We supply indexing tables and feed slides to a large maker of electronics-assembly machines. Each axis needs a five-phase stepper motor that holds position without feedback and runs from the five-output drivers already in its cabinets. Our customer reopens prices every year, so the motor's cost must be able to fall without a new design.

The motor bolts to an existing bracket and turns a coupling or a small belt pulley. A guard stands close behind it. Its screened cable plugs into our harness, and fitters sometimes lift the motor by that cable. The air is dry, with light dust, at 0 to 40 °C. A failed motor is exchanged whole.

| Need | Target or limit |
|---|---|
| Volume | 20,000 a year |
| Price | €40 ex works, then 2% less each year |
| Resolution | 500 steps a turn |
| Holding torque | 1.66 N m at 1.4 A a phase, four phases on |
| Copper loss when holding | About 14 W |
| Speed | Up to 4,000 rpm |
| Supply | 162 V DC, chopped; class B insulation; M4 protective-earth terminal |
| Load on the shaft's tip | 63 N across, 13 N along |
| Pull on the cable | 60 N |
| Bracket | 60 mm square face, four M4 on a 50 mm square, 36 h8 pilot at most 2 mm high |
| Coupling | 8 h7 shaft, 24 mm from the face, with a flat 7.5 mm across and 20 mm long |
| Room behind the face | 110 mm, with terminals and the cable's first bend |
| Cable entry | Top at most 42 mm from the shaft's axis |
| Mass | 1.5 kg |
| Cable | At least 0.5 m, ending in a keyed six-way plug of 5 mm pitch; screen brought out there |

The designer's answer:

## What the axis asks for

Three needs pull against each other: 1.66 N m, a 60 mm face and 110 mm of depth. The torque must come from length, because the bracket fixes the width.

The worst load on the structure is 63 N at the shaft's tip. With bearing centres 70 mm apart and the tip 30.3 mm beyond the front one, the front bearing carries 63 × 100.3 / 70 = 90 N and the rear one 27 N.

A rotor with 50 teeth has a pitch of 7.2°. Ten stator poles, as five opposite pairs, divide that by ten: 0.72°, or 500 steps.

## How many magnets in the length

The rotor is a hybrid: toothed iron cores on both sides of a magnet that is magnetised along the shaft. A set has two 12.5 mm cores and a 2 mm magnet, so it is 27 mm long.

| Rotor | Result |
|---|---|
| One set | About half the torque, 0.83 N m |
| One magnet between two long cores | 693 mm² of magnet feeds twice the tooth area |
| **Two sets** | 1,386 mm² of magnet, in a 56 mm rotor |
| Three sets | 29 mm longer: 123 mm behind the face, over the limit |

Two sets go in a 61 mm stator stack. I estimate 1.7 to 1.8 N m, good to about 10%, and still to be tested.

## The stack is the housing

A 2 mm tube round the stator would leave only 0.7 mm of iron behind the slots at the thinnest place. I leave the tube out. The sheets form the outside, and four M3 screws clamp them between two caps. Away from the screw holes the yoke is then at least 2.4 mm thick, just over half of a 4.6 mm pole, which is the share of flux it carries. At each hole the flux passes on both sides.

At 0.7 N m each screw pulls about 0.7 / (0.2 × 0.003) = 1.17 kN. With friction of 0.15 at a 30 mm radius, the four hold about 21 N m against 1.66.

## Keeping a 0.07 mm gap open

The stator's bore is 35 mm and the rotor 34.86 mm, so the gap is 0.07 mm a side. Each cap has a spigot in the stator's bore and a bearing seat, both cut in one chucking. The bore is honed and the rotor's teeth are ground after assembly.

Two 6000 ZZ bearings stop on the shaft's own shoulders, so the stack of rotor sheets has no part in the end play. They have C3 clearance, because the press fit and the warm shaft use some of it up. A 50 N wave washer, on a picked shim, holds the rotor forward against the 13 N thrust.

The shaft touches north and south cores alike, so a magnetic steel would short-circuit the magnets. It is stainless 303. Its weakest section is the 7.69 mm grinding run-out behind the 8 mm end: 63 N × 25.3 mm / 44.6 mm³ = 36 MPa in bending. With the torque's 19 MPa of shear, and tripled for the notch, that makes 144 MPa, against about 240 MPa that 303 bears in rotating bending.

Each core passes on a quarter of the torque, 0.42 N m, through its press fit. At the loosest this has 0.005 mm of interference, so the slipping torque must be worked out with the surfaces' roughness.

## Winding for 162 V and 14 W

Each pole has 56 turns of 0.45 mm wire. One wire winds two opposite poles, which gives 1.8 ohm a phase. Four phases lose 4 × 1.4² × 1.8 = 14 W.

Folded 0.25 mm polyester film lines each slot and leaves a lane for the winding needle. Moulded insulators cover the ends of the poles. Where there is only air, live parts stay 1.6 mm from the frame; the front crossovers clear the cap by 1.9 mm.

The five phases close into a ring with a lead at each corner, one for each of the driver's outputs. Five hand-made three-way splices would be slow and easy to mix up. A passive board drops over ten pins and makes the links, which serves the price.

## Getting the cable out

Leaving through the rear, a 7.4 mm cable bent at three diameters reaches 89 + 22 + 4 = 115 mm, past the limit. It therefore leaves sideways. A usual screwed gland, some 20 mm high, would stand 50 mm from the axis. A split block, clamped round the jacket and held in a dovetail in the rear cap, stops at 38 mm.

Inside it, three ribs bite 0.5 mm into the jacket. The three longer leads are also laced to the board; the two short ones rely on the clamp alone to keep a tug from their solder.

## What each piece is made of

| Piece | Material | Process, and what it asks |
|---|---|---|
| Caps | Aluminium A380 | Die-cast with draft; fits turned |
| Stator and rotor sheets | Electrical steel M400-50A, 0.5 mm | Stamped; dimples lock them in the die |
| Shaft | Stainless 303 | Turned, flat milled, seats ground; run-outs for the wheel |
| Tie screws | Steel 23MnB4 | Cold-headed, thread rolled |
| Set spacer | Aluminium 5052 | Stamped |
| Insulators | PA6-GF30 | Moulded with draft |
| Outlet halves | PBT-GF30 | Moulded; cored to even walls |
| Joint board | FR4, 1 mm | Etched, drilled, routed |
| Screen lug | Brass C260 | Stamped, tinned |
| Label | PET film | Die-cut |
| Magnets, bearings, washers, shim, earth and outlet screws, pins, wire, film, cable, plug, sleeving, tapes, ties | – | Bought |

At 20,000 a year, die-casting replaces milling most of each cap from plate, and only the fits and locating faces need a lathe. Zinc would also cast well, but the caps weigh about 0.14 kg in aluminium; zinc would add about 0.2 kg and take the motor past its limit on mass.

## Building it, and exchanging it

1. The die stacks 122 stator sheets. The bore is honed and protected from rust.
2. Film, insulators and pins go in; the coils are wound; the board, with its leads soldered in and the longer ones laced, is soldered on and everything is varnished.
3. The outlet is screwed together round the jacket. The rear cap slides under it, and the tapered dovetail draws tight.
4. The inner cores are pressed on the shaft against its collar, with the spacer between them; a glued magnet and an outer core follow at each end. The teeth are ground and the bearings added.
5. The rotor goes in, then the front cap and the tie screws. The magnets are magnetised only then, so the rotor is not yet magnetic when it passes through the 0.07 mm gap.

In the field, once the coupling is loosened, the motor comes off with four M4 screws, one plug and one earth screw.

## Check against the brief

| Target | Verdict |
|---|---|
| 20,000 a year | Not shown: the processes suit it, but press hours, winding hours and tool lives are still to be worked out |
| €40, falling 2% | Not costed yet, and needed before release; cast caps, interlocked sheets, standard bearings and the board serve it |
| 500 steps | Met: 0.72° |
| 1.66 N m | To be tested; the low end of my estimate falls short, and if a sample does too, cores and stack must grow |
| About 14 W | Met only with the copper at 20 °C: 14 W; it rises as the winding warms, to 18.5 W at 100 °C, and the buyer has yet to say which counts |
| 4,000 rpm | To be tested; little torque is left there, so we must ask how much the axis needs |
| 162 V, class B, earth | Film and wire are rated for class B, and the M4 terminal is there; heating (the leads stand only 125 °C) and voltage to be tested |
| 63 N and 13 N | Shaft met: 144 MPa against 240 MPa, thrust met by the 50 N washer; air gap under load to be tested |
| 60 N on the cable | To be tested |
| Bracket and coupling | Met: 60 mm face, M4 holes on 50 mm, 36 h8 pilot 1.5 mm high; 8 h7 shaft 24 mm long, flat 7.5 mm across and 20 mm long |
| 110 mm behind the face | Met: 94 mm over the earth screw, and 85 mm over the cable if it bends sideways |
| 42 mm cable entry | Met: 38 mm |
| 1.5 kg | Met: about 1.3 kg, or 1.4 kg with the cable |
| Cable and plug | Met: about 0.64 m, screen on a lug |
| Dry air, light dust, 0 to 40 °C | To be tested |

The narrow gap, chosen for torque, is the main risk, and is not yet settled. With all play taken up, the shaft loaded and the motor hot, I estimate that 0.015 mm stays free on average, and 0.003 mm in the worst motor in a thousand. Measured parts must confirm it; otherwise the spigots and bearing seats need tighter fits. The shaft has no seal, only shielded bearings, so the motor does not suit wet places. Without current, only the small detent torque holds the load.

design.py (build123d, millimetres) builds the pieces and their assembly, and ends with product, the parts list, where each made piece names the folder of its shop programs. Its other words: bodies: what moves as one, the first standing still; joins: how the copies of a body hold; joints: a tree, each at 0 in the pose drawn; flexible: thin and springy; cables: drawn only; order: each copy with the way it comes from, and how far; show: about six seconds of the product at work; stands: false if it is held, hung or bolted down; mounted: what a wall, door or bench holds; in_place: wound, tied or threaded where it sits; yearly: how many are made in a year; spec: the ratings, loads, sizes and flows of such a product; drives: what moves each axis; tools: tool points with their payload; tolerances: datums, sizes and fits that matter, by piece. Part 1 of 2:

FILE: design.py
"""Five-phase hybrid stepper motor, 60 mm frame, long stack: 500 steps a turn, 1.66 N m at 1.4 A a phase."""
import math

from build123d import *


# Frame. The mounting face is x = 0, and the motor lies on its side.
FRAME = 60
AXIS_Z = FRAME / 2
UPRIGHT = 90  # caps and stator stand with their x upward, so that the outlet lies over a pole and between two terminal pins
FRONT_L, STACK_L, REAR_L = 11, 61, 17
STACK_FRONT = -FRONT_L
STACK_REAR = STACK_FRONT - STACK_L
EAR, DIAGONAL = 18.9, 23.4  # half width of a side flat; where its shelf meets the diagonal face
EAR_R, SHELF_R = 1.8, 1.5
FLANGE_T, FLANGE_R, FLANGE_ROOT_R, FLANGE_EDGE_R, FLANGE_CHAMFER = 7, 4, 0.8, 0.8, 0.5
MOUNT_PITCH, MOUNT_D = 50, 4.5  # 60 mm frame: four M4 on a 50 mm square
PILOT_D, PILOT_H = 35.98, 1.5  # 60 mm frame: 36 h8 pilot
PILOT_RECESS_D, PILOT_RECESS_H = 28, 0.8
TIE_X, TIE_Y, TIE_HOLE_D = 25.8, 14.6, 3.4  # tie screws
TIE_D, TIE_PITCH, TIE_DRILL_D, TIE_TAPPED, TIE_DRILLED, TIE_LEAD_IN = 3, 0.5, 2.5, 6.5, 8, 0.2  # M3 in the front cap
TIE_L, TIE_THREAD_L, TIE_WIRE_D, TIE_HEAD_D, TIE_HEAD_H, TIE_HEAD_R, TIE_KEY, TIE_KEY_H = 80, 10, 2.7, 5.5, 2.6, 0.6, 2.5, 1.5
TIE_SINK_D, TIE_SINK_H = 5.9, 3

# Caps: the face on the stack is z = 0, and the hub points to +z.
OUTER_DRAFT, INNER_DRAFT, CAST_STOCK, CAST_R = 1, 2.5, 0.5, 1.5
POCKET, POCKET_R = 26.5, 3  # from the axis to the sides of the room for the coil ends
FRONT_POCKET_H, REAR_POCKET_H = 8.5, 14
HUB_D, SPIGOT_D, SPIGOT_H, SPIGOT_RELIEF = 36, 34.98, 1.5, 0.25  # the spigot centres the cap in the stator's bore
SEAT_D, CORED_SEAT_D, SEAT_RELIEF_D, SEAT_RELIEF_H = 26.01, 24.4, 20, 0.7  # 26 H7 for a 6000 bearing
CENTRE_HOLE_D, CORE_UNDER = 11, 1.2
REAR_RECESS_D, REAR_RECESS_H, REAR_EDGE_R = 26, 4, 1
LEAD_IN = 0.4
NOTCH_W, NOTCH_FLARE = 12, 30  # dovetail for the outlet: width at the top face, angle of its sides
EARTH_R, EARTH_ANGLE, EARTH_PAD_W, EARTH_PAD_H = 22, 144, 8, 3.5  # behind the part of the board that has no lead
EARTH_D, EARTH_L, EARTH_DRILL_D, EARTH_WASHER_T = 4, 8, 3.3, 0.8
LOCK_WASHER_D, LOCK_WASHER_BORE_D, LOCK_WASHER_T = 7.4, 4.4, 0.9  # DIN 127 B, M4, pressed flat

# Stator sheets
SHEET_T = 0.5
STATOR_SHEETS = round(STACK_L / SHEET_T)  # each stack is gauged under load, and sheets are added or left off until it is within 0.25 of its length
STACK_INSET = 0.25  # the caps stand this much proud of the stack
BORE_D, AIR_GAP = 35, 0.07
POLES, POLE_TEETH, ROTOR_TEETH = 10, 4, 50
POLE_PITCH, TOOTH_PITCH = 360 / POLES, 360 / ROTOR_TEETH
STEP = TOOTH_PITCH / POLES
SHOE_SHIFT = [n * STEP for n in (0, -4, 2, -2, 4)] * 2  # neighbouring poles are 0.6 of a tooth apart; opposite ones are one phase
SHOE_HALF = (POLE_TEETH - 0.6) * TOOTH_PITCH / 2
POLE_W, SHOE_BACK, YOKE, SLOT_R = 4.6, 19.2, 26, 0.5
GAP_W, GAP_H = 1.4, 1  # between two teeth
DIMPLE_D, DIMPLE_H, DIMPLE_GRIP = 1.6, 0.25, 0.02  # interlocks

# Rotor: two sets of core, magnet and core, one on each side of the shaft's collar. A set is gauged as a whole, to within 0.25.
ROTOR_D = BORE_D - 2 * AIR_GAP
ROTOR_BORE_D, CORE_SHEETS, ROTOR_DIMPLES, ROTOR_DIMPLE_R = 13, 25, 5, 11.5
CLOCK_HOLE_D, CLOCK_HOLE_ANGLE = 2.5, 18  # two holes through each core, for the dowels of the ram that presses it on
SOUTH_TURN = 90  # twelve and a half teeth: a south core lies square to a north one, and so half a tooth from it
CORE_L = CORE_SHEETS * SHEET_T
MAGNET_D, MAGNET_BORE_D, MAGNET_T, SET_GAP = 32.5, 13.2, 2, 2
SET_L = 2 * CORE_L + MAGNET_T
ROTOR_L = 2 * SET_L + SET_GAP
ROTOR_END_GAP = 0.8  # to the front spigot; the rear one is 1.2 away, for the stator's tolerance and the wave washer's travel
ROTOR_REAR = STACK_FRONT - SPIGOT_H - ROTOR_END_GAP - ROTOR_L
SET_X = [ROTOR_REAR, ROTOR_REAR + SET_L + SET_GAP]
CORES = [(x + k * (CORE_L + MAGNET_T), k * SOUTH_TURN) for x in SET_X for k in (0, 1)]  # rear face, and turn
SHOULDER_GAP = 3  # from the cores to the shaft's shoulders, on which the bearings stop
BEARING_BORE_D, BEARING_D, BEARING_W, INNER_RING_D, OUTER_RING_BORE_D = 10, 26, 8, 15.1, 15.7  # 6000 ZZ; C3, as the fit and the warm stainless shaft close it
BALL_D, BALL_CIRCLE_D = 4.76, 18
REAR_BEARING, FRONT_BEARING = ROTOR_REAR - SHOULDER_GAP, ROTOR_REAR + ROTOR_L + SHOULDER_GAP  # their inner faces
WAVE_D, WAVE_BORE_D, WAVE_T, WAVE_H = 25.6, 20.8, 0.4, 0.8  # 1.4 high when free, 50 N as fitted
SHIM_D, SHIM_BORE_D, SHIM_T = 25.9, 19, 0.5  # picked from 0.1 to 1: it takes up the stator's 0.25 and 0.05 each of the shaft and the two seats
FRONT_SEAT_H = FRONT_BEARING + BEARING_W - STACK_FRONT
REAR_SEAT_H = STACK_REAR - REAR_BEARING + BEARING_W + WAVE_H + SHIM_T

# Shaft: its z is the product's x.
SHAFT_D, SHAFT_OUT = 7.99, 24  # 8 h7
FLAT_ACROSS, FLAT_L, FLAT_TURN = 7.5, 20, -20  # for a coupling's set screw; its length is the 60 mm frame's
JOURNAL_D, CORE_SEAT_D = 10.005, 13.03  # 10 k5 for the bearings; 13 r6, on which the cores' H7 bores are pressed
SEAT_LEAD_IN, SEAT_LEAD_ANGLE = 0.3, 15  # a side, at both ends of the cores' seat
COLLAR_D, COLLAR_REAR = 15.5, ROTOR_REAR + SET_L  # the inner cores stop on it, and the outer ones on their magnets
SPACER_BORE_D = COLLAR_D + 0.2
SHAFT_REAR, SHAFT_STEP = REAR_BEARING - BEARING_W - 1, FRONT_BEARING + BEARING_W + 1
SHAFT_CHAMFER = 0.5
RELIEF_W, RELIEF_H = 1.1, 0.15
CENTRE_D = 2  # centre holes for turning and grinding

# Winding: the stack's rear face is z = 0, and +z points away from it.
# At the driver's 162 V, wire and joints stay 1.6 from the frame, through the air and along any surface.
NEEDLE_LANE = 1.6  # stays free down the middle of each slot, for a winding needle of 1.3
LINER_PLAY, LINER_T, LINER_R, LIP_Y = 0.03, 0.25, 0.3, 5.4  # polyester film in each slot; its lips cover the shoes
LINED = 0.3  # from iron to wire
WALL_T, WALL_H, INNER_WALL_H, WALL_DRAFT = 1, 7.5, 5.5, 0.5  # insulator
COVER_T, COVER_R, FOOT_W, FOOT_H = 2.4, 0.7, 1.1, 1.5  # over each pole's end; its feet are part of its height
LINER_L = STACK_L + 2 * FOOT_H - 0.3  # it stands out of both ends of the stack, under the insulators
PILOT_TAB_W, PILOT_TAB_L, PILOT_TAB_LEAD_IN = 2.6, 4, 0.3  # they centre and clock the insulator in the slots' corners
PIN_CIRCLE_R, TERMINAL_W, TERMINAL_L, TERMINAL_POINT = 25, 0.64, 7.5, 0.2  # square terminal pins
BOSS_W, BOSS_H, BOSS_HOLE_D, BOSS_HOLE_H = 2.5, 5.3, 0.82, 3  # only a pin's corners bite into its hole, 0.04 deep, so the boss is not split
COIL_IN, COIL_OUT, COIL_HOLLOW_W = SHOE_BACK + LINED, YOKE - WALL_T, POLE_W + 2 * LINED
COIL_BUILD, COIL_STEP_BACK = 3.7, (2.5, 2.1)  # the layers step back from the lip; 56 turns fill 60% of the section
WIRE_D, WRAP_H = 0.49, 1.5  # 0.45 under its enamel; three turns round the pin
CROSSOVER_R = (22.4, 24.6)  # one wire winds both coils of a phase, and passes half round the front coil ends between them

# Joint board
BOARD_EDGE, BOARD_CORNER_R, BOARD_BORE_R, BOARD_T = 25.7, 3, 18.9, 1  # ten-sided, on the insulator's wall
BOARD_TOP = WALL_H + BOARD_T
TERMINAL_HOLE_D, LEAD_HOLE_D, LEAD_PAD_R = 1.1, 1, 23.5
LACE_ANGLES, LACE_W, LACE_T, LACE_NOTCH_R, LACE_NOTCH_W = (72, 144, -72), 1.2, 0.2, 22.8, 2.4
LEAD_D = 1.3  # 22 AWG
LEAD_Z = BOARD_TOP + LEAD_D / 2  # the leads lie on the board
LANES = (22.6, 21.2, 19.8)  # radii at which they run round the ring, inside the pins and clear of each other's pads
# Each lead, in order round the pentagon: colour, angle of its pad, lane, and its place in the jacket (across, and above LEAD_Z)
LEADS = [("blue", 36, LANES[0], (1.4, 0)), ("red", 108, LANES[1], (0.7, 1.3)), ("orange", 180, LANES[2], (0, 0)), ("green", -108, LANES[1], (-0.7, 1.3)), ("black", -36, LANES[0], (-1.4, 0))]

# Outlet: its halves meet on z = 0, through the cable's axis; y is the distance from the motor's axis.
CABLE_D, CABLE_X = 7.4, -81
OUTLET_W, OUTLET_H, OUTLET_R, OUTLET_EDGE_R, OUTLET_DRAFT = 29, 8, 2, 1, 1
OUTLET_SEAT = FRAME / 2 - (STACK_REAR - CABLE_X) * math.tan(math.radians(OUTER_DRAFT))  # it stands on the rear cap
OUTLET_Y, OUTLET_TOP = FRAME / 2 + OUTLET_H / 2, FRAME / 2 + OUTLET_H
NECK_Y, NECK_PLAY, JACKET_END = 26.8, 0.15, 26.9
OUTLET_BODY_L, OUTLET_CLAMP_L = STACK_REAR - CABLE_X - NECK_PLAY, 7  # the body reaches the stack
CLAMP_NECK_L = CABLE_X - STACK_REAR + REAR_POCKET_H - NECK_PLAY  # to the notch's floor
CRUSH_Y, CRUSH_W, CRUSH = 28.4, 0.6, 0.03  # both necks have the notch's taper, and a crush rib on each flank takes up the play
UNDERSIDE_W, UNDERSIDE_H = 19, 0.35  # the body is relieved beside its neck, and stands on its two ends
PASSAGE_D, GRIP_D, GRIP_YS, MOUTH_D = 7.2, 6.4, (28.6, 30.8, 33), 9.4  # the passage squeezes the jacket, three ribs bite 0.5 into it, and the mouth is flared
OUTLET_SCREW_X, OUTLET_SCREW_D, OUTLET_SCREW_L, OUTLET_GRIP = 10.6, 2.2, 9.5, 4
OUTLET_PILOT_D, OUTLET_PILOT_H, OUTLET_HOLE_D, OUTLET_SINK_D = 1.75, 6.5, 2.5, 4.7
CORING_X, CORING_W, CORING_H, CORING_FLOOR, CORING_R, TONGUE_H = 6.2, 1.8, 4.6, 1.8, 0.5, 1.5
LABEL_L, LABEL_W, LABEL_R, LABEL_T = 44, 26, 2, 0.1

# Plug end: z runs along the sleeve from its tail, y is up.
PLUG_AT, PLUG_HEADING, PLUG_RISE = (-67.9, -24, 88.4), 120, 7
SLEEVE_L, SLEEVE_T = 45, 0.5
# Each row: z, then for the cable's side and for the flattened side: edge, half height, corner radius.
SLEEVE_ROWS = [(0, (6.1, 4.6, 4.5), (-4.3, 2.1, 2)), (8.3, (6, 4.4, 4.3), (-5, 2.1, 2)), (15, (7, 4.5, 4.4), (-5.6, 2.3, 2.1)), (22.3, (8.6, 4.6, 4.2), (-6.6, 3.6, 2.2)),
               (32, (9.2, 5.4, 2.4), (-8.5, 5.4, 1.8)), (SLEEVE_L, (9, 5.4, 1.6), (-9, 5.4, 1.6))]
PLUG_W, PLUG_H, PLUG_HEAD_L, PLUG_WALL = 18.5, 12, 10, 1
PLUG_BODY_W, PLUG_BODY_H, PLUG_BODY_L, PLUG_PITCH, CAVITY_D, PIN_D, PIN_L, BARREL_L = 15.6, 9.9, 12, 5, 3, 2, 7.5, 9
CONTACTS = [(PLUG_PITCH, PLUG_PITCH / 2), (0, PLUG_PITCH / 2), (-PLUG_PITCH, PLUG_PITCH / 2), (-PLUG_PITCH, -PLUG_PITCH / 2), (PLUG_PITCH, -PLUG_PITCH / 2)]
CABLE_OFFSET, CABLE_BEND_R, CABLE_STRAIGHT = 1.6, 22.5, (3, 11)  # the cable bends into the sleeve, and its jacket ends there
TAPE_T, TAPE_ANGLES = 0.4, (9, 40)
LUG_T, LUG_L, LUG_W, LUG_ROOT_W, LUG_BAR, LUG_EYE_L, LUG_EYE_W = 0.4, 6, 7, 4, 1.2, 3.3, 2.8
LUG_AT = (1.6, SLEEVE_ROWS[1][1][1], SLEEVE_ROWS[1][0])
STRAP_W, STRAP_T, STRAP_HEAD = 2.5, 1, (5, 4.7, 3.6)
COIL_TIE_AT, COIL_TIE_HEADING = (-24.8, 3.4, 76), 15
COILED = [(-77, 7.3, 81.4), (-71.2, 15.5, 86.9), (-62.9, 21.7, 88.4), (-53.6, 24.8, 86.8), (-42.9, 24.1, 81.7), (-34, 18.1, 74.2), (-27.5, 6.3, 69.6), (-26.6, -8.4, 68.2),
          (-34.9, -23.2, 66.2), (-51.8, -30.6, 65), (-70.4, -26.4, 67.7), (-83.2, -12.7, 72.5), (-87.8, 3, 73.2), (-86.2, 20.4, 72.3), (-82.3, 32, 72.6), (-73.9, 42.1, 72.3),
          (-61.1, 46.7, 70.5), (-46.1, 43.2, 69.6), (-31.6, 31.6, 72.1), (-23, 16.7, 74.1), (-20.2, 0.7, 74.8), (-23.5, -14.4, 74.3), (-33.2, -28.1, 74.9), (-51.6, -34.9, 75.3),
          (-67.9, -31.4, 76.4), (-79.8, -21.9, 79), (-87.3, -9, 80.6), (-91.9, 5.5, 80.3), (-94.2, 19.5, 82.3), (-89.9, 31.8, 85.2), (-81.8, 39, 86.5), (-70.5, 42, 86.6),
          (-56.3, 38.5, 86.1), (-42.4, 29.5, 88.3), (-31.1, 18.2, 86.5), (-25.7, 3.1, 82.1), (-27, -12.8, 81), (-35.4, -27.5, 83.4), (-48.5, -33.3, 85.8)]

UP = (Align.CENTER, Align.CENTER, Align.MIN)
DOWN = (Align.CENTER, Align.CENTER, Align.MAX)


def tan(angle):
    return math.tan(math.radians(angle))


def turned(x, y, angle):
    c, s = math.cos(math.radians(angle)), math.sin(math.radians(angle))
    return x * c - y * s, x * s + y * c


def corners(x, y):
    return [(x, y), (-x, y), (-x, -y), (x, -y)]


TIE_HOLES, MOUNT_HOLES = corners(TIE_X, TIE_Y), corners(MOUNT_PITCH / 2, MOUNT_PITCH / 2)
STATOR_DIMPLE_AT = corners(TIE_Y, TIE_X)
ROTOR_DIMPLE_AT = [turned(ROTOR_DIMPLE_R, 0, k * 360 / ROTOR_DIMPLES) for k in range(ROTOR_DIMPLES)]
CLOCK_HOLES = [turned(ROTOR_DIMPLE_R, 0, CLOCK_HOLE_ANGLE + a) for a in (0, 180)]
EARTH_AT = turned(EARTH_R, 0, EARTH_ANGLE)
TERMINAL_AT = turned(PIN_CIRCLE_R, 0, POLE_PITCH / 2)  # each coil has one pin, over the corner of the slot beside it


def body_corners(inset):
    """Corners of the body's cross section, each with its radius: four flats, and a recess behind each mounting hole."""
    half, ear, diagonal = FRAME / 2 - inset, EAR - inset, DIAGONAL - inset * (math.sqrt(2) - 1)
    quarter = [(half, ear, EAR_R - inset), (diagonal, ear, SHELF_R), (ear, diagonal, SHELF_R), (ear, half, EAR_R - inset)]
    return [(*turned(x, y, 90 * k), r) for k in range(4) for x, y, r in quarter]


def rounded_outline(points, z=0):
    """A face through (x, y, corner radius)."""
    with BuildSketch(Plane.XY.offset(z), mode=Mode.PRIVATE) as outline:
        Polygon(*[p[:2] for p in points], align=None)
        for radius in {p[2] for p in points} - {0}:
            fillet([v for v in outline.vertices() if any(r == radius and math.dist((v.X, v.Y), (x, y)) < 1e-4 for x, y, r in points)], radius)
    return outline.sketch


def drafted(section, amount, angle):
    """A level section drawn up or down by amount; its sides lean in by the angle."""
    level = section.faces()[0].center().Z
    with BuildPart(mode=Mode.PRIVATE) as prism:
        extrude(section, amount=amount, dir=(0, 0, 1))
        draft(prism.faces() - prism.faces().filter_by(Plane.XY), Plane((0, 0, level), z_dir=(0, 0, amount)), angle)
    return prism.part


def decagon(apothem, radius, z):
    """Ten sides, each square to a pole."""
    return rounded_outline([(*turned(apothem, apothem * tan(POLE_PITCH / 2), k * POLE_PITCH), radius) for k in range(POLES)], z)


def belt(circles, grow=0.0):
    """The face inside a band drawn tight round circles (x, y, r), which are listed anticlockwise."""
    rims = [(Vector(x, y), r + grow) for x, y, r in circles]
    normals = [(b - a).normalized().rotate(Axis.Z, -math.degrees(math.acos((p - q) / (b - a).length))) for (a, p), (b, q) in zip(rims, rims[1:] + rims[:1])]
    edges = []
    for k, (centre, r) in enumerate(rims):
        before, after, (following, q) = normals[k - 1], normals[k], rims[(k + 1) % len(rims)]
        edges.append(Edge.make_tangent_arc(centre + before * r, before.rotate(Axis.Z, 90), centre + after * r))
        edges.append(Edge.make_line(centre + after * r, following + after * q))
    return Face(Wire(edges))


def cap_room(depth, seat_h, pad=None):
    """What the die's core leaves hollow in a cap: the ring for the coil ends, and the cored bearing seat."""
    top = SPIGOT_H + CAST_STOCK
    with BuildPart(mode=Mode.PRIVATE) as room:
        add(drafted(decagon(POCKET + CAST_STOCK * tan(INNER_DRAFT), POCKET_R, CAST_STOCK), -depth - CAST_STOCK, INNER_DRAFT))
        with Locations((0, 0, top)):
            Cone(HUB_D / 2 + (top + depth) * tan(INNER_DRAFT), HUB_D / 2, top + depth, align=DOWN, mode=Mode.SUBTRACT)
        if pad:
            add(pad, mode=Mode.SUBTRACT)
        fillet([e for e in room.edges() if e.bounding_box().max.Z < -1], CAST_R)
        floor = CAST_STOCK - seat_h
        with BuildSketch(Plane.XZ) as seat:
            Polygon((0, -seat_h - SEAT_RELIEF_H), (SEAT_RELIEF_D / 2 - 1, -seat_h - SEAT_RELIEF_H), (SEAT_RELIEF_D / 2 + 0.7, floor), (CORED_SEAT_D / 2, floor),
                    (CORED_SEAT_D / 2 + (top - floor) * tan(INNER_DRAFT), top), (0, top), align=None)
            fillet([v for v in seat.vertices() if abs(v.X - CORED_SEAT_D / 2) < 1e-6], 0.8)
        revolve(axis=Axis.Z)
    return room.part


def cap_hub():
    with BuildPart(mode=Mode.PRIVATE) as hub:
        height = SPIGOT_H + CAST_STOCK
        Cone(HUB_D / 2 + height * tan(INNER_DRAFT), HUB_D / 2, height, align=UP)
    return hub.part


def cap_turning(seat_h):
    """What the lathe takes off a cap's inner side in one chucking: joint face, spigot and bearing seat."""
    spigot, seat, clear = SPIGOT_D / 2, SEAT_D / 2, HUB_D / 2 + 2
    with BuildPart(mode=Mode.PRIVATE) as chips:
        with BuildSketch(Plane.XZ) as profile:
            Polygon((0, -seat_h), (seat, -seat_h), (seat, SPIGOT_H - LEAD_IN), (seat + LEAD_IN, SPIGOT_H), (spigot - LEAD_IN, SPIGOT_H), (spigot, SPIGOT_H - LEAD_IN),
                    (spigot, -SPIGOT_RELIEF), (clear, -SPIGOT_RELIEF), (clear, 0), (FRAME, 0), (FRAME, 2 * SPIGOT_H), (0, 2 * SPIGOT_H), align=None)
            fillet([v for v in profile.vertices() if math.dist((v.X, v.Y), (spigot, -SPIGOT_RELIEF)) < 1e-6], 0.2)
        revolve(axis=Axis.Z)
    return chips.part


def cored_hole(d, bottom, top):
    """The pin that cores a hole which is drilled to d afterwards; it is drawn out upward."""
    narrow = (d - CORE_UNDER) / 2
    return Solid.make_cone(narrow, narrow + (top - bottom) * tan(INNER_DRAFT), top - bottom, Plane.XY.offset(bottom))


def corner_recess():
    """Room behind one corner of the flange, for a mounting screw and its key."""
    _, inner, outer, _ = body_corners(STACK_INSET)[:4]
    with BuildPart(mode=Mode.PRIVATE) as recess:
        section = rounded_outline([(FRAME, inner[1], 0), (FRAME, FRAME, 0), (outer[0], FRAME, 0), outer, inner], CAST_STOCK)
        add(drafted(section, FLANGE_T - FRONT_L - CAST_STOCK, INNER_DRAFT))
        fillet(recess.faces().sort_by(Axis.Z)[0].edges(), FLANGE_ROOT_R)
    return recess.part


def front_cap_casting():
    face = -FRONT_L - CAST_STOCK
    grown = CAST_STOCK * tan(OUTER_DRAFT)
    with BuildPart(mode=Mode.PRIVATE) as casting:
        with BuildSketch(Plane.XY.offset(face)):
            RectangleRounded(FRAME + 2 * grown, FRAME + 2 * grown, FLANGE_R)
        extrude(amount=FRONT_L + 2 * CAST_STOCK, taper=OUTER_DRAFT)
        with PolarLocations(0, 4):
            add(corner_recess(), mode=Mode.SUBTRACT)
        rims = [e for e in casting.edges().filter_by_position(Axis.Z, FLANGE_T - FRONT_L - 0.01, FLANGE_T - FRONT_L + 0.01) if e.geom_type == GeomType.CIRCLE and e.radius > FLANGE_R - 1]
        fillet(rims, FLANGE_EDGE_R)
        with BuildSketch(Plane.XY.offset(face)):
            Circle(PILOT_D / 2 + CAST_STOCK)
        extrude(amount=-PILOT_H, taper=INNER_DRAFT)
        with BuildSketch(Plane.XY.offset(face - PILOT_H)):
            Circle(PILOT_RECESS_D / 2 + CAST_STOCK * tan(30))
        extrude(amount=PILOT_RECESS_H + CAST_STOCK, taper=30, mode=Mode.SUBTRACT)
        add(cap_hub())
        add(cap_room(FRONT_POCKET_H, FRONT_SEAT_H), mode=Mode.SUBTRACT)
        add(cored_hole(CENTRE_HOLE_D, face - PILOT_H, -FRONT_SEAT_H), mode=Mode.SUBTRACT)
        with Locations(*MOUNT_HOLES):
            add(cored_hole(MOUNT_D, face, FLANGE_T - FRONT_L), mode=Mode.SUBTRACT)
    return casting.part


def make_front_cap():
    with BuildPart() as cap:
        add(front_cap_casting())
        add(cap_turning(FRONT_SEAT_H), mode=Mode.SUBTRACT)
        pilot, top = PILOT_D / 2, -FRONT_L - PILOT_H
        with BuildSketch(Plane.XZ) as profile:  # mounting face and pilot
            Polygon((0, top), (pilot - LEAD_IN, top), (pilot, top + LEAD_IN), (pilot, -FRONT_L), (FRAME, -FRONT_L), (FRAME, top - 1), (0, top - 1), align=None)
            fillet([v for v in profile.vertices() if math.dist((v.X, v.Y), (pilot, -FRONT_L)) < 1e-6], 0.2)
        revolve(axis=Axis.Z, mode=Mode.SUBTRACT)
        chamfer(cap.faces().filter_by(Plane.XY).sort_by(SortBy.AREA)[-1].outer_wire().edges(), FLANGE_CHAMFER)
        Hole(CENTRE_HOLE_D / 2)
        with Locations(*MOUNT_HOLES):
            Hole(MOUNT_D / 2)
        with Locations(*TIE_HOLES):
            Cone(0, TIE_D / 2 + TIE_LEAD_IN, TIE_D / 2 + TIE_LEAD_IN, align=DOWN, mode=Mode.SUBTRACT)
            Cylinder(TIE_D / 2, TIE_TAPPED, align=DOWN, mode=Mode.SUBTRACT)
            Cylinder(TIE_DRILL_D / 2, TIE_DRILLED, align=DOWN, mode=Mode.SUBTRACT)
        with Locations(*[(x, y, -TIE_DRILLED) for x, y in TIE_HOLES]):
            Cone(0, TIE_DRILL_D / 2, TIE_DRILL_D / 2 / tan(59), align=DOWN, mode=Mode.SUBTRACT)
    return cap.part


def dovetail(inset, low, high, z, rib=0.0):
    """Section of the outlet's neck between two distances from the axis; it is wider inside, so that a pull can't lift it out."""
    def flank(y, proud=0.0):
        x, lift = turned(proud, 0, NOTCH_FLARE)
        return NOTCH_W / 2 - inset / math.cos(math.radians(NOTCH_FLARE)) + (FRAME / 2 - y) * tan(NOTCH_FLARE) + x, y + lift
    crest = [flank(CRUSH_Y - CRUSH_W), flank(CRUSH_Y - CRUSH_W / 2, rib), flank(CRUSH_Y + CRUSH_W / 2, rib), flank(CRUSH_Y + CRUSH_W)] if rib else []
    half = [flank(low), *crest, flank(high)]
    return rounded_outline([(x, y, 0) for x, y in half] + [(-x, y, 0) for x, y in half[::-1]], z)


def outlet_notch():
    at_split = (CAST_STOCK + STACK_REAR - CABLE_X) * tan(INNER_DRAFT)
    with BuildPart(mode=Mode.PRIVATE) as notch:
        add(drafted(dovetail(-at_split, POCKET - 3.4, FRAME / 2 + 1, CAST_STOCK), -REAR_POCKET_H - CAST_STOCK, INNER_DRAFT), rotation=(0, 0, -UPRIGHT))
    return notch.part


def earth_pad():
    """It bridges the ring from hub to wall, and gives the earth screw its length of thread."""
    with BuildPart(mode=Mode.PRIVATE) as pad:
        with BuildSketch(Plane.XY.offset(-REAR_POCKET_H)), PolarLocations(EARTH_R, 1, EARTH_ANGLE):
            Rectangle(16, EARTH_PAD_W)
        extrude(amount=EARTH_PAD_H, taper=2 * INNER_DRAFT)
    return pad.part


def rear_cap_blank():
    """The rear cap's outside, before anything is cored."""
    with BuildPart(mode=Mode.PRIVATE) as blank:
        add(drafted(rounded_outline(body_corners(-CAST_STOCK * tan(OUTER_DRAFT)), CAST_STOCK), -REAR_L - CAST_STOCK, OUTER_DRAFT))
        fillet(blank.faces().sort_by(Axis.Z)[0].edges(), REAR_EDGE_R)
    return blank.part


def rear_cap_casting():
    with BuildPart(mode=Mode.PRIVATE) as casting:
        add(rear_cap_blank())
        add(cap_hub())
        add(cap_room(REAR_POCKET_H, REAR_SEAT_H, earth_pad()), mode=Mode.SUBTRACT)
        add(outlet_notch(), mode=Mode.SUBTRACT)
        with BuildSketch(Plane.XY.offset(-REAR_L)):
            Circle(REAR_RECESS_D / 2)
        extrude(amount=REAR_RECESS_H, taper=20, mode=Mode.SUBTRACT)
        fillet(casting.faces().filter_by(Plane.XY).sort_by_distance((0, 0, REAR_RECESS_H - REAR_L))[0].edges(), CAST_R)
        add(cored_hole(CENTRE_HOLE_D, REAR_RECESS_H - REAR_L, -REAR_SEAT_H), mode=Mode.SUBTRACT)
        with Locations(*[(x, y, -REAR_L) for x, y in TIE_HOLES]):
            Cone(TIE_SINK_D / 2 + TIE_SINK_H * tan(INNER_DRAFT), TIE_SINK_D / 2, TIE_SINK_H, align=UP, mode=Mode.SUBTRACT)
    return casting.part


def make_rear_cap():
    with BuildPart() as cap:
        add(rear_cap_casting())
        add(cap_turning(REAR_SEAT_H), mode=Mode.SUBTRACT)
        Hole(CENTRE_HOLE_D / 2)
        with Locations(*TIE_HOLES):
            Hole(TIE_HOLE_D / 2)
        with Locations(EARTH_AT):
            Hole(EARTH_D / 2)
    return cap.part


def slot_corners(k):
    """The winding slot between pole k and the next, with its opening into the bore: (x, y, corner radius), anticlockwise."""
    def side(pole, way):
        edge = SHOE_SHIFT[pole % POLES] + way * SHOE_HALF
        points = [(*turned(BORE_D / 2 - 1, 0, edge), 0), (SHOE_BACK, SHOE_BACK * tan(edge), SLOT_R / 2), (SHOE_BACK, way * POLE_W / 2, SLOT_R), (YOKE, way * POLE_W / 2, SLOT_R)]
        return [(*turned(x, y, pole * POLE_PITCH), r) for x, y, r in points]
    return side(k, 1) + [(*turned(YOKE, YOKE * tan(POLE_PITCH / 2), k * POLE_PITCH), SLOT_R)] + side(k + 1, -1)[::-1]


STATOR_GAP_ANGLES = [k * POLE_PITCH + SHOE_SHIFT[k] + (n - POLE_TEETH / 2) * TOOTH_PITCH for k in range(POLES) for n in range(1, POLE_TEETH)]


def stator_section():
    with BuildSketch(mode=Mode.PRIVATE) as section:
        add(rounded_outline(body_corners(STACK_INSET)))
        Circle(BORE_D / 2, mode=Mode.SUBTRACT)
        for k in range(POLES):
            add(rounded_outline(slot_corners(k)), mode=Mode.SUBTRACT)
        with Locations(*[Rot(0, 0, a) * Pos(BORE_D / 2, 0) for a in STATOR_GAP_ANGLES]):
            SlotOverall(2 * GAP_H, GAP_W, mode=Mode.SUBTRACT)
        with Locations(*TIE_HOLES):
            Circle(TIE_HOLE_D / 2, mode=Mode.SUBTRACT)
    return section.sketch


def rotor_section():
    with BuildSketch(mode=Mode.PRIVATE) as section:
        Circle(ROTOR_D / 2)
        with PolarLocations(ROTOR_D / 2, ROTOR_TEETH):
            SlotOverall(2 * GAP_H, GAP_W, mode=Mode.SUBTRACT)
        Circle(ROTOR_BORE_D / 2, mode=Mode.SUBTRACT)
        with Locations(*CLOCK_HOLES):
            Circle(CLOCK_HOLE_D / 2, mode=Mode.SUBTRACT)
    return section.sketch


def dimpled_sheet(section, dimples):
    """Half-sheared dimples: each peg is pressed into the pit of the next sheet."""
    with BuildPart() as sheet:
        extrude(section, amount=SHEET_T)
        with Locations(*[(x, y, SHEET_T) for x, y in dimples]):
            Cylinder(DIMPLE_D / 2, DIMPLE_H, align=UP)
        with Locations(*dimples):
            Cylinder((DIMPLE_D - DIMPLE_GRIP) / 2, DIMPLE_H, align=UP, mode=Mode.SUBTRACT)
    return sheet.part


def end_sheet(section, dimples):
    """The first sheet of a stack is pierced where the others are dimpled, so that the stack's end is flat."""
    with BuildPart() as sheet:
        extrude(section, amount=SHEET_T)
        with Locations(*dimples):
            Hole((DIMPLE_D - DIMPLE_GRIP) / 2)
    return sheet.part


def make_stator_sheet():
    return dimpled_sheet(stator_section(), STATOR_DIMPLE_AT)


def make_stator_end_sheet():
    return end_sheet(stator_section(), STATOR_DIMPLE_AT)


def make_rotor_sheet():
    return dimpled_sheet(rotor_section(), ROTOR_DIMPLE_AT)


def make_rotor_end_sheet():
    return end_sheet(rotor_section(), ROTOR_DIMPLE_AT)


def make_shaft():
    seat, lead_l = CORE_SEAT_D / 2, SEAT_LEAD_IN / tan(SEAT_LEAD_ANGLE)
    with BuildPart() as shaft:
        for d, start, end in ((JOURNAL_D, SHAFT_REAR, SHAFT_STEP), (SHAFT_D, SHAFT_STEP, SHAFT_OUT)):
            with Locations((0, 0, start)):
                Cylinder(d / 2, end - start, align=UP)
        chamfer([face.outer_wire().edge() for face in shaft.faces().filter_by(Plane.XY)], SHAFT_CHAMFER)
        with BuildSketch(Plane.XZ):  # the cores' seat with its lead-ins, from one bearing's shoulder to the other's
            Polygon((0, REAR_BEARING), (seat - SEAT_LEAD_IN, REAR_BEARING), (seat, REAR_BEARING + lead_l), (seat, FRONT_BEARING - lead_l),
                    (seat - SEAT_LEAD_IN, FRONT_BEARING), (0, FRONT_BEARING), align=None)
        revolve(axis=Axis.Z)
        with Locations((0, 0, COLLAR_REAR)):
            Cylinder(COLLAR_D / 2, SET_GAP, align=UP)
        with BuildSketch(Plane.XZ):  # run-outs for the grinding wheel
            for d, z in ((JOURNAL_D, REAR_BEARING - RELIEF_W), (CORE_SEAT_D, COLLAR_REAR - RELIEF_W), (CORE_SEAT_D, COLLAR_REAR + SET_GAP), (JOURNAL_D, FRONT_BEARING), (SHAFT_D, SHAFT_STEP)):
                with Locations((d / 2 - RELIEF_H, z)):
                    Rectangle(2 * RELIEF_H, RELIEF_W, align=Align.MIN)
        revolve(axis=Axis.Z, mode=Mode.SUBTRACT)
        with Locations(Pos(0, 0, SHAFT_OUT), Pos(0, 0, SHAFT_REAR) * Rot(180, 0, 0)):
            Cone(0, CENTRE_D / 2, CENTRE_D / 2 / tan(30), align=DOWN, mode=Mode.SUBTRACT)
        with Locations((0, FLAT_ACROSS - SHAFT_D / 2, SHAFT_OUT)):
            Box(SHAFT_D, SHAFT_D, FLAT_L, align=(Align.CENTER, Align.MIN, Align.MAX), mode=Mode.SUBTRACT)
    return shaft.part


def ring(outside, inside, length, edge=0.0):
    with BuildPart() as piece:
        Cylinder(outside / 2, length, align=UP)
        Hole(inside / 2)
        if edge:
            chamfer(piece.edges().filter_by(GeomType.CIRCLE), edge)
    return piece.part


def make_magnet():
    return ring(MAGNET_D, MAGNET_BORE_D, MAGNET_T, 0.3)


def make_set_spacer():
    """It lies round the shaft's collar, and backs the sheets of the inner cores."""
    return ring(MAGNET_D, SPACER_BORE_D, SET_GAP)


def make_inner_ring():
    with BuildPart() as inner:
        Cylinder(INNER_RING_D / 2, BEARING_W, align=UP)
        Hole(BEARING_BORE_D / 2)
        chamfer(inner.edges().filter_by(GeomType.CIRCLE).group_by(SortBy.RADIUS)[0], 0.3)
        with Locations((0, 0, BEARING_W / 2)):
            Torus(BALL_CIRCLE_D / 2, BALL_D / 2 + 0.02, mode=Mode.SUBTRACT)
    return inner.part


def make_outer_ring():
    """With both shields, and the balls as one ring in the raceway"""
    with BuildPart() as outer:
        Cylinder(BEARING_D / 2, BEARING_W, align=UP)
        Hole(OUTER_RING_BORE_D / 2)
        chamfer(outer.edges().filter_by(GeomType.CIRCLE).group_by(SortBy.RADIUS)[-1], 0.3)
        with Locations((0, 0, BEARING_W / 2)):
            Torus(BALL_CIRCLE_D / 2, BALL_D / 2)
    return outer.part


def make_shim():
    return ring(SHIM_D, SHIM_BORE_D, SHIM_T)


def make_wave_washer():
    wave = (WAVE_H - WAVE_T) / 2
    rims = [Edge.make_spline([(*turned(d / 2, 0, a), wave + wave * math.cos(math.radians(3 * a))) for a in range(0, 360, 10)], periodic=True) for d in (WAVE_BORE_D, WAVE_D)]
    with BuildPart() as washer:
        extrude(Face.make_surface_from_curves(*rims), amount=WAVE_T, dir=(0, 0, 1))
    return washer.part


def slot_outline(inset, radius):
    """The first winding slot, closed at its mouth and made smaller by inset."""
    near, far, side = SHOE_BACK + inset, YOKE - inset, POLE_W / 2 + inset
    return [(near, side, radius), (far, side, radius), (far, far * tan(POLE_PITCH / 2), radius), (*turned(far, -side, POLE_PITCH), radius),
            (*turned(near, -side, POLE_PITCH), radius), (near, near * tan(POLE_PITCH / 2), 0)]


def make_slot_liner():
    with BuildPart() as liner:
        with BuildSketch():
            add(rounded_outline(slot_outline(LINER_PLAY, LINER_R + LINER_T)))
            add(rounded_outline(slot_outline(LINER_PLAY + LINER_T, LINER_R)), mode=Mode.SUBTRACT)
            Polygon((SHOE_BACK - 1, LIP_Y), (SHOE_BACK + 1, LIP_Y), turned(SHOE_BACK + 1, -LIP_Y, POLE_PITCH), turned(SHOE_BACK - 1, -LIP_Y, POLE_PITCH), align=None, mode=Mode.SUBTRACT)
        extrude(amount=LINER_L)
    return liner.part


def wall(inside, outside, corner_r, top):
    """A ten-sided wall of the insulator, from its feet up to top."""
    with BuildPart(mode=Mode.PRIVATE) as ring_wall:
        add(drafted(decagon(outside, corner_r, FOOT_H), top - FOOT_H, WALL_DRAFT))
        add(drafted(decagon(inside, max(corner_r - WALL_T, 0), FOOT_H), top - FOOT_H, -WALL_DRAFT), mode=Mode.SUBTRACT)
    return ring_wall.part


def pole_cover():
    """The wire turns over its rounded edges; its two feet stand on the pole, between the liners' ends."""
    inner = COIL_IN - WALL_T
    with BuildPart(mode=Mode.PRIVATE) as cover:
        with BuildSketch(Plane.YZ.offset(COIL_IN - WALL_T / 2)) as section:
            with Locations((0, FOOT_H)):
                Rectangle(COIL_HOLLOW_W, COVER_T - FOOT_H, align=(Align.CENTER, Align.MIN))
            fillet(section.vertices().group_by(Axis.Y)[-1], COVER_R)
        extrude(amount=COIL_OUT - COIL_IN + WALL_T)
        with BuildSketch(Plane.XY.offset(FOOT_H)), Locations(((inner + YOKE) / 2, 0)), GridLocations(0, POLE_W - FOOT_W, 1, 2):
            Rectangle(YOKE - inner - 0.2, FOOT_W)
        extrude(amount=-FOOT_H, taper=2 * WALL_DRAFT)
    return cover.part


def pin_boss():
    """It stands in a corner of the outer wall, which lies along +x; the tab under it reaches into the slot."""
    nose, root, half = PIN_CIRCLE_R - BOSS_W / 2, PIN_CIRCLE_R + 1.5, BOSS_W / 2
    ridge, side = (YOKE - LINED) / math.cos(math.radians(POLE_PITCH / 2)), PILOT_TAB_W / 2
    eaves = ridge - side * tan(POLE_PITCH / 2)
    with BuildPart(mode=Mode.PRIVATE) as boss:
        add(drafted(rounded_outline([(root, half, 0), (nose, half, half - 0.05), (nose, -half, half - 0.05), (root, -half, 0)], FOOT_H), BOSS_H - FOOT_H, WALL_DRAFT))
        with Locations((PIN_CIRCLE_R, 0, BOSS_H)):
            Cylinder(BOSS_HOLE_D / 2, BOSS_HOLE_H, align=DOWN, mode=Mode.SUBTRACT)
        tab = rounded_outline([(eaves, -side, 0), (ridge, 0, 2 * LINER_R), (eaves, side, 0), (eaves - WALL_T, side, 0), (eaves - WALL_T, -side, 0)], FOOT_H)
        add(drafted(tab, -PILOT_TAB_L, WALL_DRAFT))
        chamfer(boss.faces().sort_by(Axis.Z)[0].edges(), PILOT_TAB_LEAD_IN)
    return boss.part


def make_insulator():
    """It covers the poles' ends and the liners' edges, walls in the coil ends, and carries the terminal pins and the board."""
    with BuildPart() as insulator:
        add(wall(COIL_IN - WALL_T, COIL_IN, 0, INNER_WALL_H))
        with PolarLocations(0, POLES, POLE_PITCH / 2):  # openings for the winding needle
            add(drafted(Pos(COIL_IN, 0, FOOT_H) * Face.make_rect(4, NEEDLE_LANE + 0.2), INNER_WALL_H, -WALL_DRAFT), mode=Mode.SUBTRACT)
        add(wall(COIL_OUT, YOKE, POCKET_R, WALL_H))
        with PolarLocations(0, POLES):
            add(pole_cover())
        with PolarLocations(0, POLES, POLE_PITCH / 2):
            add(pin_boss())
    return insulator.part


def make_terminal_pin():
    with BuildPart() as pin:
        Box(TERMINAL_W, TERMINAL_W, TERMINAL_L, align=UP)
        chamfer(pin.faces().filter_by(Plane.XY).edges(), TERMINAL_POINT)
    return pin.part


def make_coil():
    """The winding of the pole along +x, with one end wrapped round its terminal pin; its turns are one solid"""
    hollow_l, (step_x, step_y) = STACK_L + 2 * COVER_T, COIL_STEP_BACK
    pin_x, pin_y = TERMINAL_AT
    with BuildPart() as coil:
        plane = Plane((COIL_OUT, 0, -STACK_L / 2), x_dir=(0, 1, 0), z_dir=(1, 0, 0))
        with BuildSketch(plane):
            RectangleRounded(COIL_HOLLOW_W + 2 * COIL_BUILD, hollow_l + 2 * COIL_BUILD, COVER_R + COIL_BUILD)
        extrude(amount=COIL_IN - COIL_OUT)
        at_shoe = coil.faces().sort_by(Axis.X)[0]
        chamfer(at_shoe.edges(), step_y, step_x, reference=at_shoe)
        with BuildSketch(plane):
            RectangleRounded(COIL_HOLLOW_W, hollow_l, COVER_R)
        extrude(amount=COIL_IN - COIL_OUT, mode=Mode.SUBTRACT)
        fillet(coil.faces().sort_by(Axis.X)[0].inner_wires()[0].edges(), LINER_R)
        with BuildSketch(Plane.XY.offset(BOSS_H)), Locations(TERMINAL_AT):
            RectangleRounded(TERMINAL_W + 2 * WIRE_D, TERMINAL_W + 2 * WIRE_D, WIRE_D)
        extrude(amount=WRAP_H)
        with Locations(Location((pin_x - (TERMINAL_W + WIRE_D) / 2 + 0.02, pin_y, BOSS_H + 0.3), (90, 0, 0))):
            Cylinder(WIRE_D / 2, pin_y - POLE_W / 2, align=UP)
        with Locations((pin_x, pin_y, BOSS_H)):
            Box(TERMINAL_W, TERMINAL_W, WRAP_H, align=UP, mode=Mode.SUBTRACT)
    return coil.part


def board_section():
    with BuildSketch(mode=Mode.PRIVATE) as section:
        add(decagon(BOARD_EDGE, BOARD_CORNER_R, 0))
        Circle(BOARD_BORE_R, mode=Mode.SUBTRACT)
        with Locations(*[Rot(0, 0, a) * Pos(LACE_NOTCH_R + 2, 0) for a in LACE_ANGLES]):
            RectangleRounded(4, LACE_NOTCH_W, 0.5, mode=Mode.SUBTRACT)
    return section.sketch


def make_joint_board():
    with BuildPart() as board:
        extrude(board_section(), amount=BOARD_T)
        with PolarLocations(0, POLES), Locations(TERMINAL_AT):
            Hole(TERMINAL_HOLE_D / 2)
        with Locations(*[turned(LEAD_PAD_R, 0, lead[1]) for lead in LEADS]):
            Hole(LEAD_HOLE_D / 2)
    return board.part


def make_lacing():
    """A loop of tape that draws the leads down on the board; x is the distance from the axis, y the height over the stack."""
    r = LEAD_D / 2 + 0.02
    held = [(BOARD_BORE_R, WALL_H, 0.02), (LACE_NOTCH_R, WALL_H, 0.02), (LACE_NOTCH_R, BOARD_TOP, 0.02), *[(lane, LEAD_Z, r) for lane in LANES[1:]], (BOARD_BORE_R, BOARD_TOP, 0.02)]
    with BuildPart() as lacing:
        extrude(belt(held, LACE_T), amount=LACE_W / 2, both=True)
        extrude(belt(held), amount=LACE_W / 2, both=True, mode=Mode.SUBTRACT)
    return lacing.part


def cable_passage():
    bore, crest = PASSAGE_D / 2, GRIP_D / 2
    ribs = [point for y in GRIP_YS for point in ((bore, y - 0.7), (crest, y - 0.3), (crest, y + 0.3), (bore, y + 0.7))]
    with BuildPart(mode=Mode.PRIVATE) as passage:
        with BuildSketch():
            Polygon((0, NECK_Y - 1), (bore, NECK_Y - 1), *ribs, (MOUTH_D / 2, OUTLET_TOP + 0.2), (0, OUTLET_TOP + 0.2), align=None)
        revolve(axis=Axis.Y)
    return passage.part


def outlet_block(length):
    """What shows of one half, which lies below z = 0; the edges that lie on the cap are left sharp."""
    half = OUTLET_W / 2
    with BuildPart(mode=Mode.PRIVATE) as block:
        section = rounded_outline([(half, OUTLET_TOP, OUTLET_R), (-half, OUTLET_TOP, OUTLET_R), (-half, OUTLET_SEAT, 0), (half, OUTLET_SEAT, 0)])
        add(drafted(section, -length, OUTLET_DRAFT))
        fillet(block.faces().sort_by(Axis.Z)[0].edges().sort_by(Axis.Y)[1:], OUTLET_EDGE_R)
    return block.part


def outlet_neck(length, lean):
    return drafted(dovetail(NECK_PLAY, NECK_Y, OUTLET_SEAT + 0.6, 0, NECK_PLAY + CRUSH), -length, lean)


def round_neck():
    """The room round the body's neck, which narrows toward the stack: the mould's core reaches down into it."""
    top = OUTLET_SEAT + UNDERSIDE_H
    return drafted(rounded_outline([(x, top - 4 + y, 0) for x, y in corners(UNDERSIDE_W / 2, 4)]), -OUTLET_BODY_L, OUTLET_DRAFT)


def outlet_body_blank():
    with BuildPart(mode=Mode.PRIVATE) as blank:
        add(outlet_neck(OUTLET_BODY_L, -INNER_DRAFT))
        add(round_neck(), mode=Mode.INTERSECT)
        add(outlet_block(OUTLET_BODY_L) - round_neck())
    return blank.part


def outlet_clamp_blank():
    with BuildPart(mode=Mode.PRIVATE) as blank:
        add(outlet_block(OUTLET_CLAMP_L))
        add(outlet_neck(CLAMP_NECK_L, INNER_DRAFT))
    return blank.part


def make_outlet_body():
    with BuildPart() as body:
        add(outlet_body_blank())
        add(cable_passage(), mode=Mode.SUBTRACT)
        with BuildSketch(), Locations((0, OUTLET_Y)), GridLocations(2 * CORING_X, 0, 2, 1):
            SlotOverall(CORING_H, CORING_W, rotation=90)
        extrude(amount=CORING_FLOOR - OUTLET_BODY_L, taper=OUTLET_DRAFT, mode=Mode.SUBTRACT)
        fillet(body.faces(Select.LAST).filter_by(Plane.XY).group_by(Axis.Z)[0].edges(), CORING_R)
        with Locations((0, OUTLET_Y)), GridLocations(2 * OUTLET_SCREW_X, 0, 2, 1):
            Cone(OUTLET_PILOT_D / 2 - 0.03, OUTLET_PILOT_D / 2 + 0.03, OUTLET_PILOT_H, align=DOWN, mode=Mode.SUBTRACT)
            Cone(OUTLET_PILOT_D / 2, OUTLET_HOLE_D / 2, LEAD_IN, align=DOWN, mode=Mode.SUBTRACT)
    return body.part

def make_outlet_clamp():
    with BuildPart() as clamp:
        add(outlet_clamp_blank())
        add(cable_passage(), mode=Mode.SUBTRACT)
        with BuildSketch(), Locations((0, OUTLET_Y)), GridLocations(2 * CORING_X, 0, 2, 1):  # tongues that locate it in the body
            SlotOverall(CORING_H - 2 * NECK_PLAY, CORING_W - 2 * NECK_PLAY, rotation=90)
        extrude(amount=TONGUE_H, taper=5)
        with BuildSketch(Plane.XY.offset(-OUTLET_CLAMP_L)), Locations((0, OUTLET_Y)), GridLocations(2 * CORING_X, 0, 2, 1):
            SlotOverall(CORING_H, CORING_W, rotation=90)
        extrude(amount=OUTLET_CLAMP_L - CORING_FLOOR, taper=OUTLET_DRAFT, mode=Mode.SUBTRACT)
        fillet(clamp.faces(Select.LAST).filter_by(Plane.XY).group_by(Axis.Z)[-1].edges(), CORING_R)
        sunk = OUTLET_CLAMP_L - OUTLET_GRIP
        with Locations((0, OUTLET_Y, -OUTLET_GRIP)), GridLocations(2 * OUTLET_SCREW_X, 0, 2, 1):
            Cone(OUTLET_SINK_D / 2 + sunk * tan(OUTLET_DRAFT), OUTLET_SINK_D / 2, sunk, align=DOWN, mode=Mode.SUBTRACT)
            Cone(OUTLET_HOLE_D / 2, OUTLET_HOLE_D / 2 + OUTLET_GRIP * tan(OUTLET_DRAFT), OUTLET_GRIP, align=UP, mode=Mode.SUBTRACT)
    return clamp.part


def make_label():
    with BuildPart() as label:
        with BuildSketch():
            RectangleRounded(LABEL_L, LABEL_W, LABEL_R)
        extrude(amount=LABEL_T)
    return label.part


def pan_screw(d, length, head_d, head_h, point):
    with BuildPart() as screw:
        Cylinder(head_d / 2, head_h, align=UP)
        fillet(screw.faces().sort_by(Axis.Z)[-1].edges(), head_h * 0.55)
        with BuildSketch(Plane.XY.offset(head_h)):  # cross recess
            Rectangle(head_d * 0.54, d * 0.25)
            Rectangle(d * 0.25, head_d * 0.54)
        extrude(amount=-head_h * 0.6, taper=8, mode=Mode.SUBTRACT)
        Cylinder(d / 2, length, align=DOWN)
        chamfer(screw.faces().sort_by(Axis.Z)[0].edges(), point)
    return screw.part


def make_tie_screw():
    """A through bolt: the shank is the wire itself, and the thread is rolled up from it."""
    with BuildPart() as screw:
        Cylinder(TIE_HEAD_D / 2, TIE_HEAD_H, align=UP)
        fillet(screw.faces().sort_by(Axis.Z)[-1].edges(), TIE_HEAD_R)
        with BuildSketch(Plane.XY.offset(TIE_HEAD_H)):
            RegularPolygon(TIE_KEY / 2, 6, major_radius=False)
        extrude(amount=-TIE_KEY_H, mode=Mode.SUBTRACT)
        Cylinder(TIE_WIRE_D / 2, TIE_L, align=DOWN)
        with Locations((0, 0, -TIE_L)):
            Cylinder(TIE_D / 2, TIE_THREAD_L, align=UP)
        chamfer(screw.faces().sort_by(Axis.Z)[0].edges(), 0.3)
    return screw.part


def make_earth_screw():
    return pan_screw(EARTH_D, EARTH_L, 8, 3.1, 0.48)


def make_outlet_screw():
    return pan_screw(OUTLET_SCREW_D, OUTLET_SCREW_L, 4.2, 1.8, 0.8)


def make_earth_washer():
    return ring(9, 4.3, EARTH_WASHER_T)


def make_lock_washer():
    with BuildPart() as washer:
        Cylinder(LOCK_WASHER_D / 2, LOCK_WASHER_T, align=UP)
        Hole(LOCK_WASHER_BORE_D / 2)
        with Locations(Location((LOCK_WASHER_D / 2, 0, LOCK_WASHER_T / 2), (30, 0, 0))):
            Box(LOCK_WASHER_D / 2, 0.3, 4 * LOCK_WASHER_T, mode=Mode.SUBTRACT)
    return washer.part


def make_plug_housing():
    """The shroud lies above z = 0, the body that the sleeve covers below."""
    with BuildPart() as housing:
        with BuildSketch():
            RectangleRounded(PLUG_W, PLUG_H, 0.8)
        extrude(amount=PLUG_HEAD_L)
        with BuildSketch():
            RectangleRounded(PLUG_BODY_W, PLUG_BODY_H, 1.5)
        extrude(amount=-PLUG_BODY_L)
        with BuildSketch(Plane.XY.offset(PLUG_HEAD_L)):
            RectangleRounded(PLUG_W - 2 * PLUG_WALL, PLUG_H - 2 * PLUG_WALL, 0.4)
            with Locations((PLUG_PITCH / 2, PLUG_H / 2 - PLUG_WALL)):  # key
                Rectangle(1, 2, mode=Mode.SUBTRACT)
        extrude(amount=PLUG_WALL - PLUG_HEAD_L, mode=Mode.SUBTRACT)
        with GridLocations(PLUG_PITCH, PLUG_PITCH, 3, 2):
            Cylinder(CAVITY_D / 2, PLUG_BODY_L, align=DOWN, mode=Mode.SUBTRACT)
            Hole(PIN_D / 2)
        with BuildSketch(Plane.YZ):  # catch for the socket's latch
            Polygon((-PLUG_H / 2, 4), (-PLUG_H / 2, 8), (-PLUG_H / 2 - 1.2, 5), (-PLUG_H / 2 - 1.2, 4), align=None)
        extrude(amount=1.5, both=True)
    return housing.part


def make_contact():
    with BuildPart() as contact:
        Cylinder(PIN_D / 2, PLUG_WALL + PIN_L, align=UP)
        fillet(contact.faces().sort_by(Axis.Z)[-1].edges(), 0.8)
        Cylinder(CAVITY_D / 2 - 0.1, BARREL_L, align=DOWN)
        with Locations((0, 0, -BARREL_L)):
            Cylinder(LEAD_D / 2, BARREL_L / 2, align=UP, mode=Mode.SUBTRACT)
        with Locations((0, 0, PLUG_WALL)):  # lances that spring out beyond the housing's floor
            Cone(PIN_D / 2 + 0.3, PIN_D / 2, 1.5, align=UP)
    return contact.part


def sleeve_circles(row):
    _, (left, left_h, left_r), (right, right_h, right_r) = row
    return [(left - left_r, left_r - left_h, left_r), (left - left_r, left_h - left_r, left_r), (right + right_r, right_h - right_r, right_r), (right + right_r, right_r - right_h, right_r)]


def make_sleeve():
    """Soft tube over the plug's body, gathered round the cable at its tail."""
    with BuildPart() as sleeve:
        loft([Pos(0, 0, row[0]) * belt(sleeve_circles(row)) for row in SLEEVE_ROWS], ruled=True)
        loft([Pos(0, 0, row[0]) * belt(sleeve_circles(row), -SLEEVE_T) for row in SLEEVE_ROWS], ruled=True, mode=Mode.SUBTRACT)
    return sleeve.part


def make_tape_wrap():
    """It follows the cable's bend, whose centre is the origin."""
    with BuildPart() as wrap:
        with BuildSketch(), Locations((CABLE_BEND_R, 0)):
            Circle(CABLE_D / 2 + TAPE_T)
            Circle(CABLE_D / 2, mode=Mode.SUBTRACT)
        revolve(axis=Axis.Y, revolution_arc=TAPE_ANGLES[1] - TAPE_ANGLES[0])
    return wrap.part


LUG_OUTLINE = [(0, -LUG_ROOT_W / 2, 0.6), (LUG_L, -LUG_W / 2, 1.2), (LUG_L, LUG_W / 2, 1.2), (0, LUG_ROOT_W / 2, 0.6)]
LUG_EYE = [(LUG_BAR, -LUG_EYE_W / 2, 0.2), (LUG_BAR + LUG_EYE_L, -LUG_EYE_W / 2, 0.8), (LUG_BAR + LUG_EYE_L, LUG_EYE_W / 2, 0.8), (LUG_BAR, LUG_EYE_W / 2, 0.2)]


def make_screen_lug():
    """A flat loop for the screen's drain wire; the sleeve's tie runs through its eye."""
    with BuildPart() as lug:
        extrude(rounded_outline(LUG_OUTLINE), amount=LUG_T)
        extrude(rounded_outline(LUG_EYE), amount=LUG_T, mode=Mode.SUBTRACT)
    return lug.part


def cable_tie(held, head_at, head_turn, tail_l):
    """A strap drawn tight round circles in the XY plane; the tail leaves the head along its turned x."""
    head_l, head_w, head_h = STRAP_HEAD
    with BuildPart(mode=Mode.PRIVATE) as tail:
        Box(head_l + tail_l, STRAP_T, STRAP_W, align=(Align.MIN, Align.CENTER, Align.CENTER))
        fillet(tail.edges().filter_by(Axis.Y).group_by(Axis.X)[-1], STRAP_T)
    with BuildPart() as tie:
        with Locations(Location((*head_at, 0), head_turn)):
            Box(head_l, head_h, head_w, align=(Align.MIN, Align.CENTER, Align.CENTER))
        fillet(tie.edges(), 0.8)
        extrude(belt(held, STRAP_T), amount=STRAP_W / 2, both=True)
        with Locations(Location((*head_at, 0), head_turn)):
            add(tail.part)
        extrude(belt(held), amount=head_w, both=True, mode=Mode.SUBTRACT)
    return tie.part


def make_coil_tie():
    return cable_tie([(-2, -6.9, 3.7), (4.6, -1.2, 3.7), (-1, 6.1, 3.8)], (7, 3.6), (0, 6, 3), 38)


def make_plug_tie():
    return cable_tie([(6.7, -18, 4), (9.2, -10.6, 4), *[(x, y, r + 0.15) for x, y, r in sleeve_circles(SLEEVE_ROWS[3])[1:]]], (7.6, 3), (0, -3, 0), 18)


def make_sleeve_tie():
    round_sleeve = [(x, y, r + 0.1) for x, y, r in sleeve_circles(SLEEVE_ROWS[1])]
    over_lug = [(LUG_AT[0] + x, LUG_AT[1] + LUG_T, 0.03) for x in (LUG_BAR + 0.1, 0)]
    return cable_tie(round_sleeve[:2] + over_lug + round_sleeve[2:], (-5.3, 1), (0, 0, 170), 0.5)


def forward(x, turn=0.0):
    """A place on the motor's axis, with the piece's z toward the shaft's end and its y up."""
    return Location(Plane((x, 0, AXIS_Z), x_dir=(0, 1, 0), z_dir=(1, 0, 0))) * Rot(0, 0, turn)


def backward(x, turn=0.0):
    return Location(Plane((x, 0, AXIS_Z), x_dir=(0, -1, 0), z_dir=(-1, 0, 0))) * Rot(0, 0, turn)


PLUG_END = Pos(PLUG_AT) * Rot(0, 0, PLUG_HEADING + 90) * Rot(90 - PLUG_RISE, 0, 0)
CABLE_BEND = PLUG_END * Pos(CABLE_OFFSET - CABLE_BEND_R, 0, CABLE_STRAIGHT[0])
WINDING = backward(STACK_REAR, UPRIGHT)


def passing(place, point, way):
    """A cable's point and direction, given in the coordinates of a place."""
    at, ahead = (place * Pos(point)).position, (place * Pos(Vector(point) + Vector(way).normalized())).position
    return ["frame", [round(v, 3) for v in at], [round(v, 3) for v in ahead - at]]


def motor_cable():
    """From the clamp in the outlet, round its three turns, into the sleeve."""
    start = [passing(Pos(CABLE_X, 0, AXIS_Z), (0, 0, z), (0, 0, 1)) for z in (JACKET_END, GRIP_YS[-1])]
    end = [passing(CABLE_BEND * Rot(0, a, 0), (CABLE_BEND_R, 0, 0), (0, 0, 1)) for a in (TAPE_ANGLES[1], TAPE_ANGLES[1] / 2, 0)]
    turns = Edge.make_spline([start[-1][1], *COILED, end[0][1]], [start[-1][2], end[0][2]], scale=False)
    between = [passing(Pos(), turns @ (k / 60), turns % (k / 60)) for k in range(1, 60)]
    return start + between + end + [passing(PLUG_END, (CABLE_OFFSET, 0, CABLE_STRAIGHT[1]), (0, 0, 1))]


def winding_lead(pad_angle, lane, in_jacket):
    """From the jacket's end, round the ring and down to its pad on the board."""
    way = 1 if pad_angle > 0 else -1
    points = [passing(WINDING, (JACKET_END, in_jacket[0], LEAD_Z + in_jacket[1]), (-1, 0, 0))]
    first, last = way * 16, pad_angle - way * 20
    steps = round(abs(last - first) / 25)
    for k in range(steps + 1):
        points.append(passing(WINDING * Rot(0, 0, first + k * (last - first) / max(steps, 1)), (lane, 0, LEAD_Z + in_jacket[1] * (k == 0)), (0, way, 0)))
    return points + [passing(WINDING * Rot(0, 0, pad_angle), (LEAD_PAD_R, 0, BOARD_TOP + LEAD_D / 4), ((LEAD_PAD_R - lane) / 6, way, -0.3))]
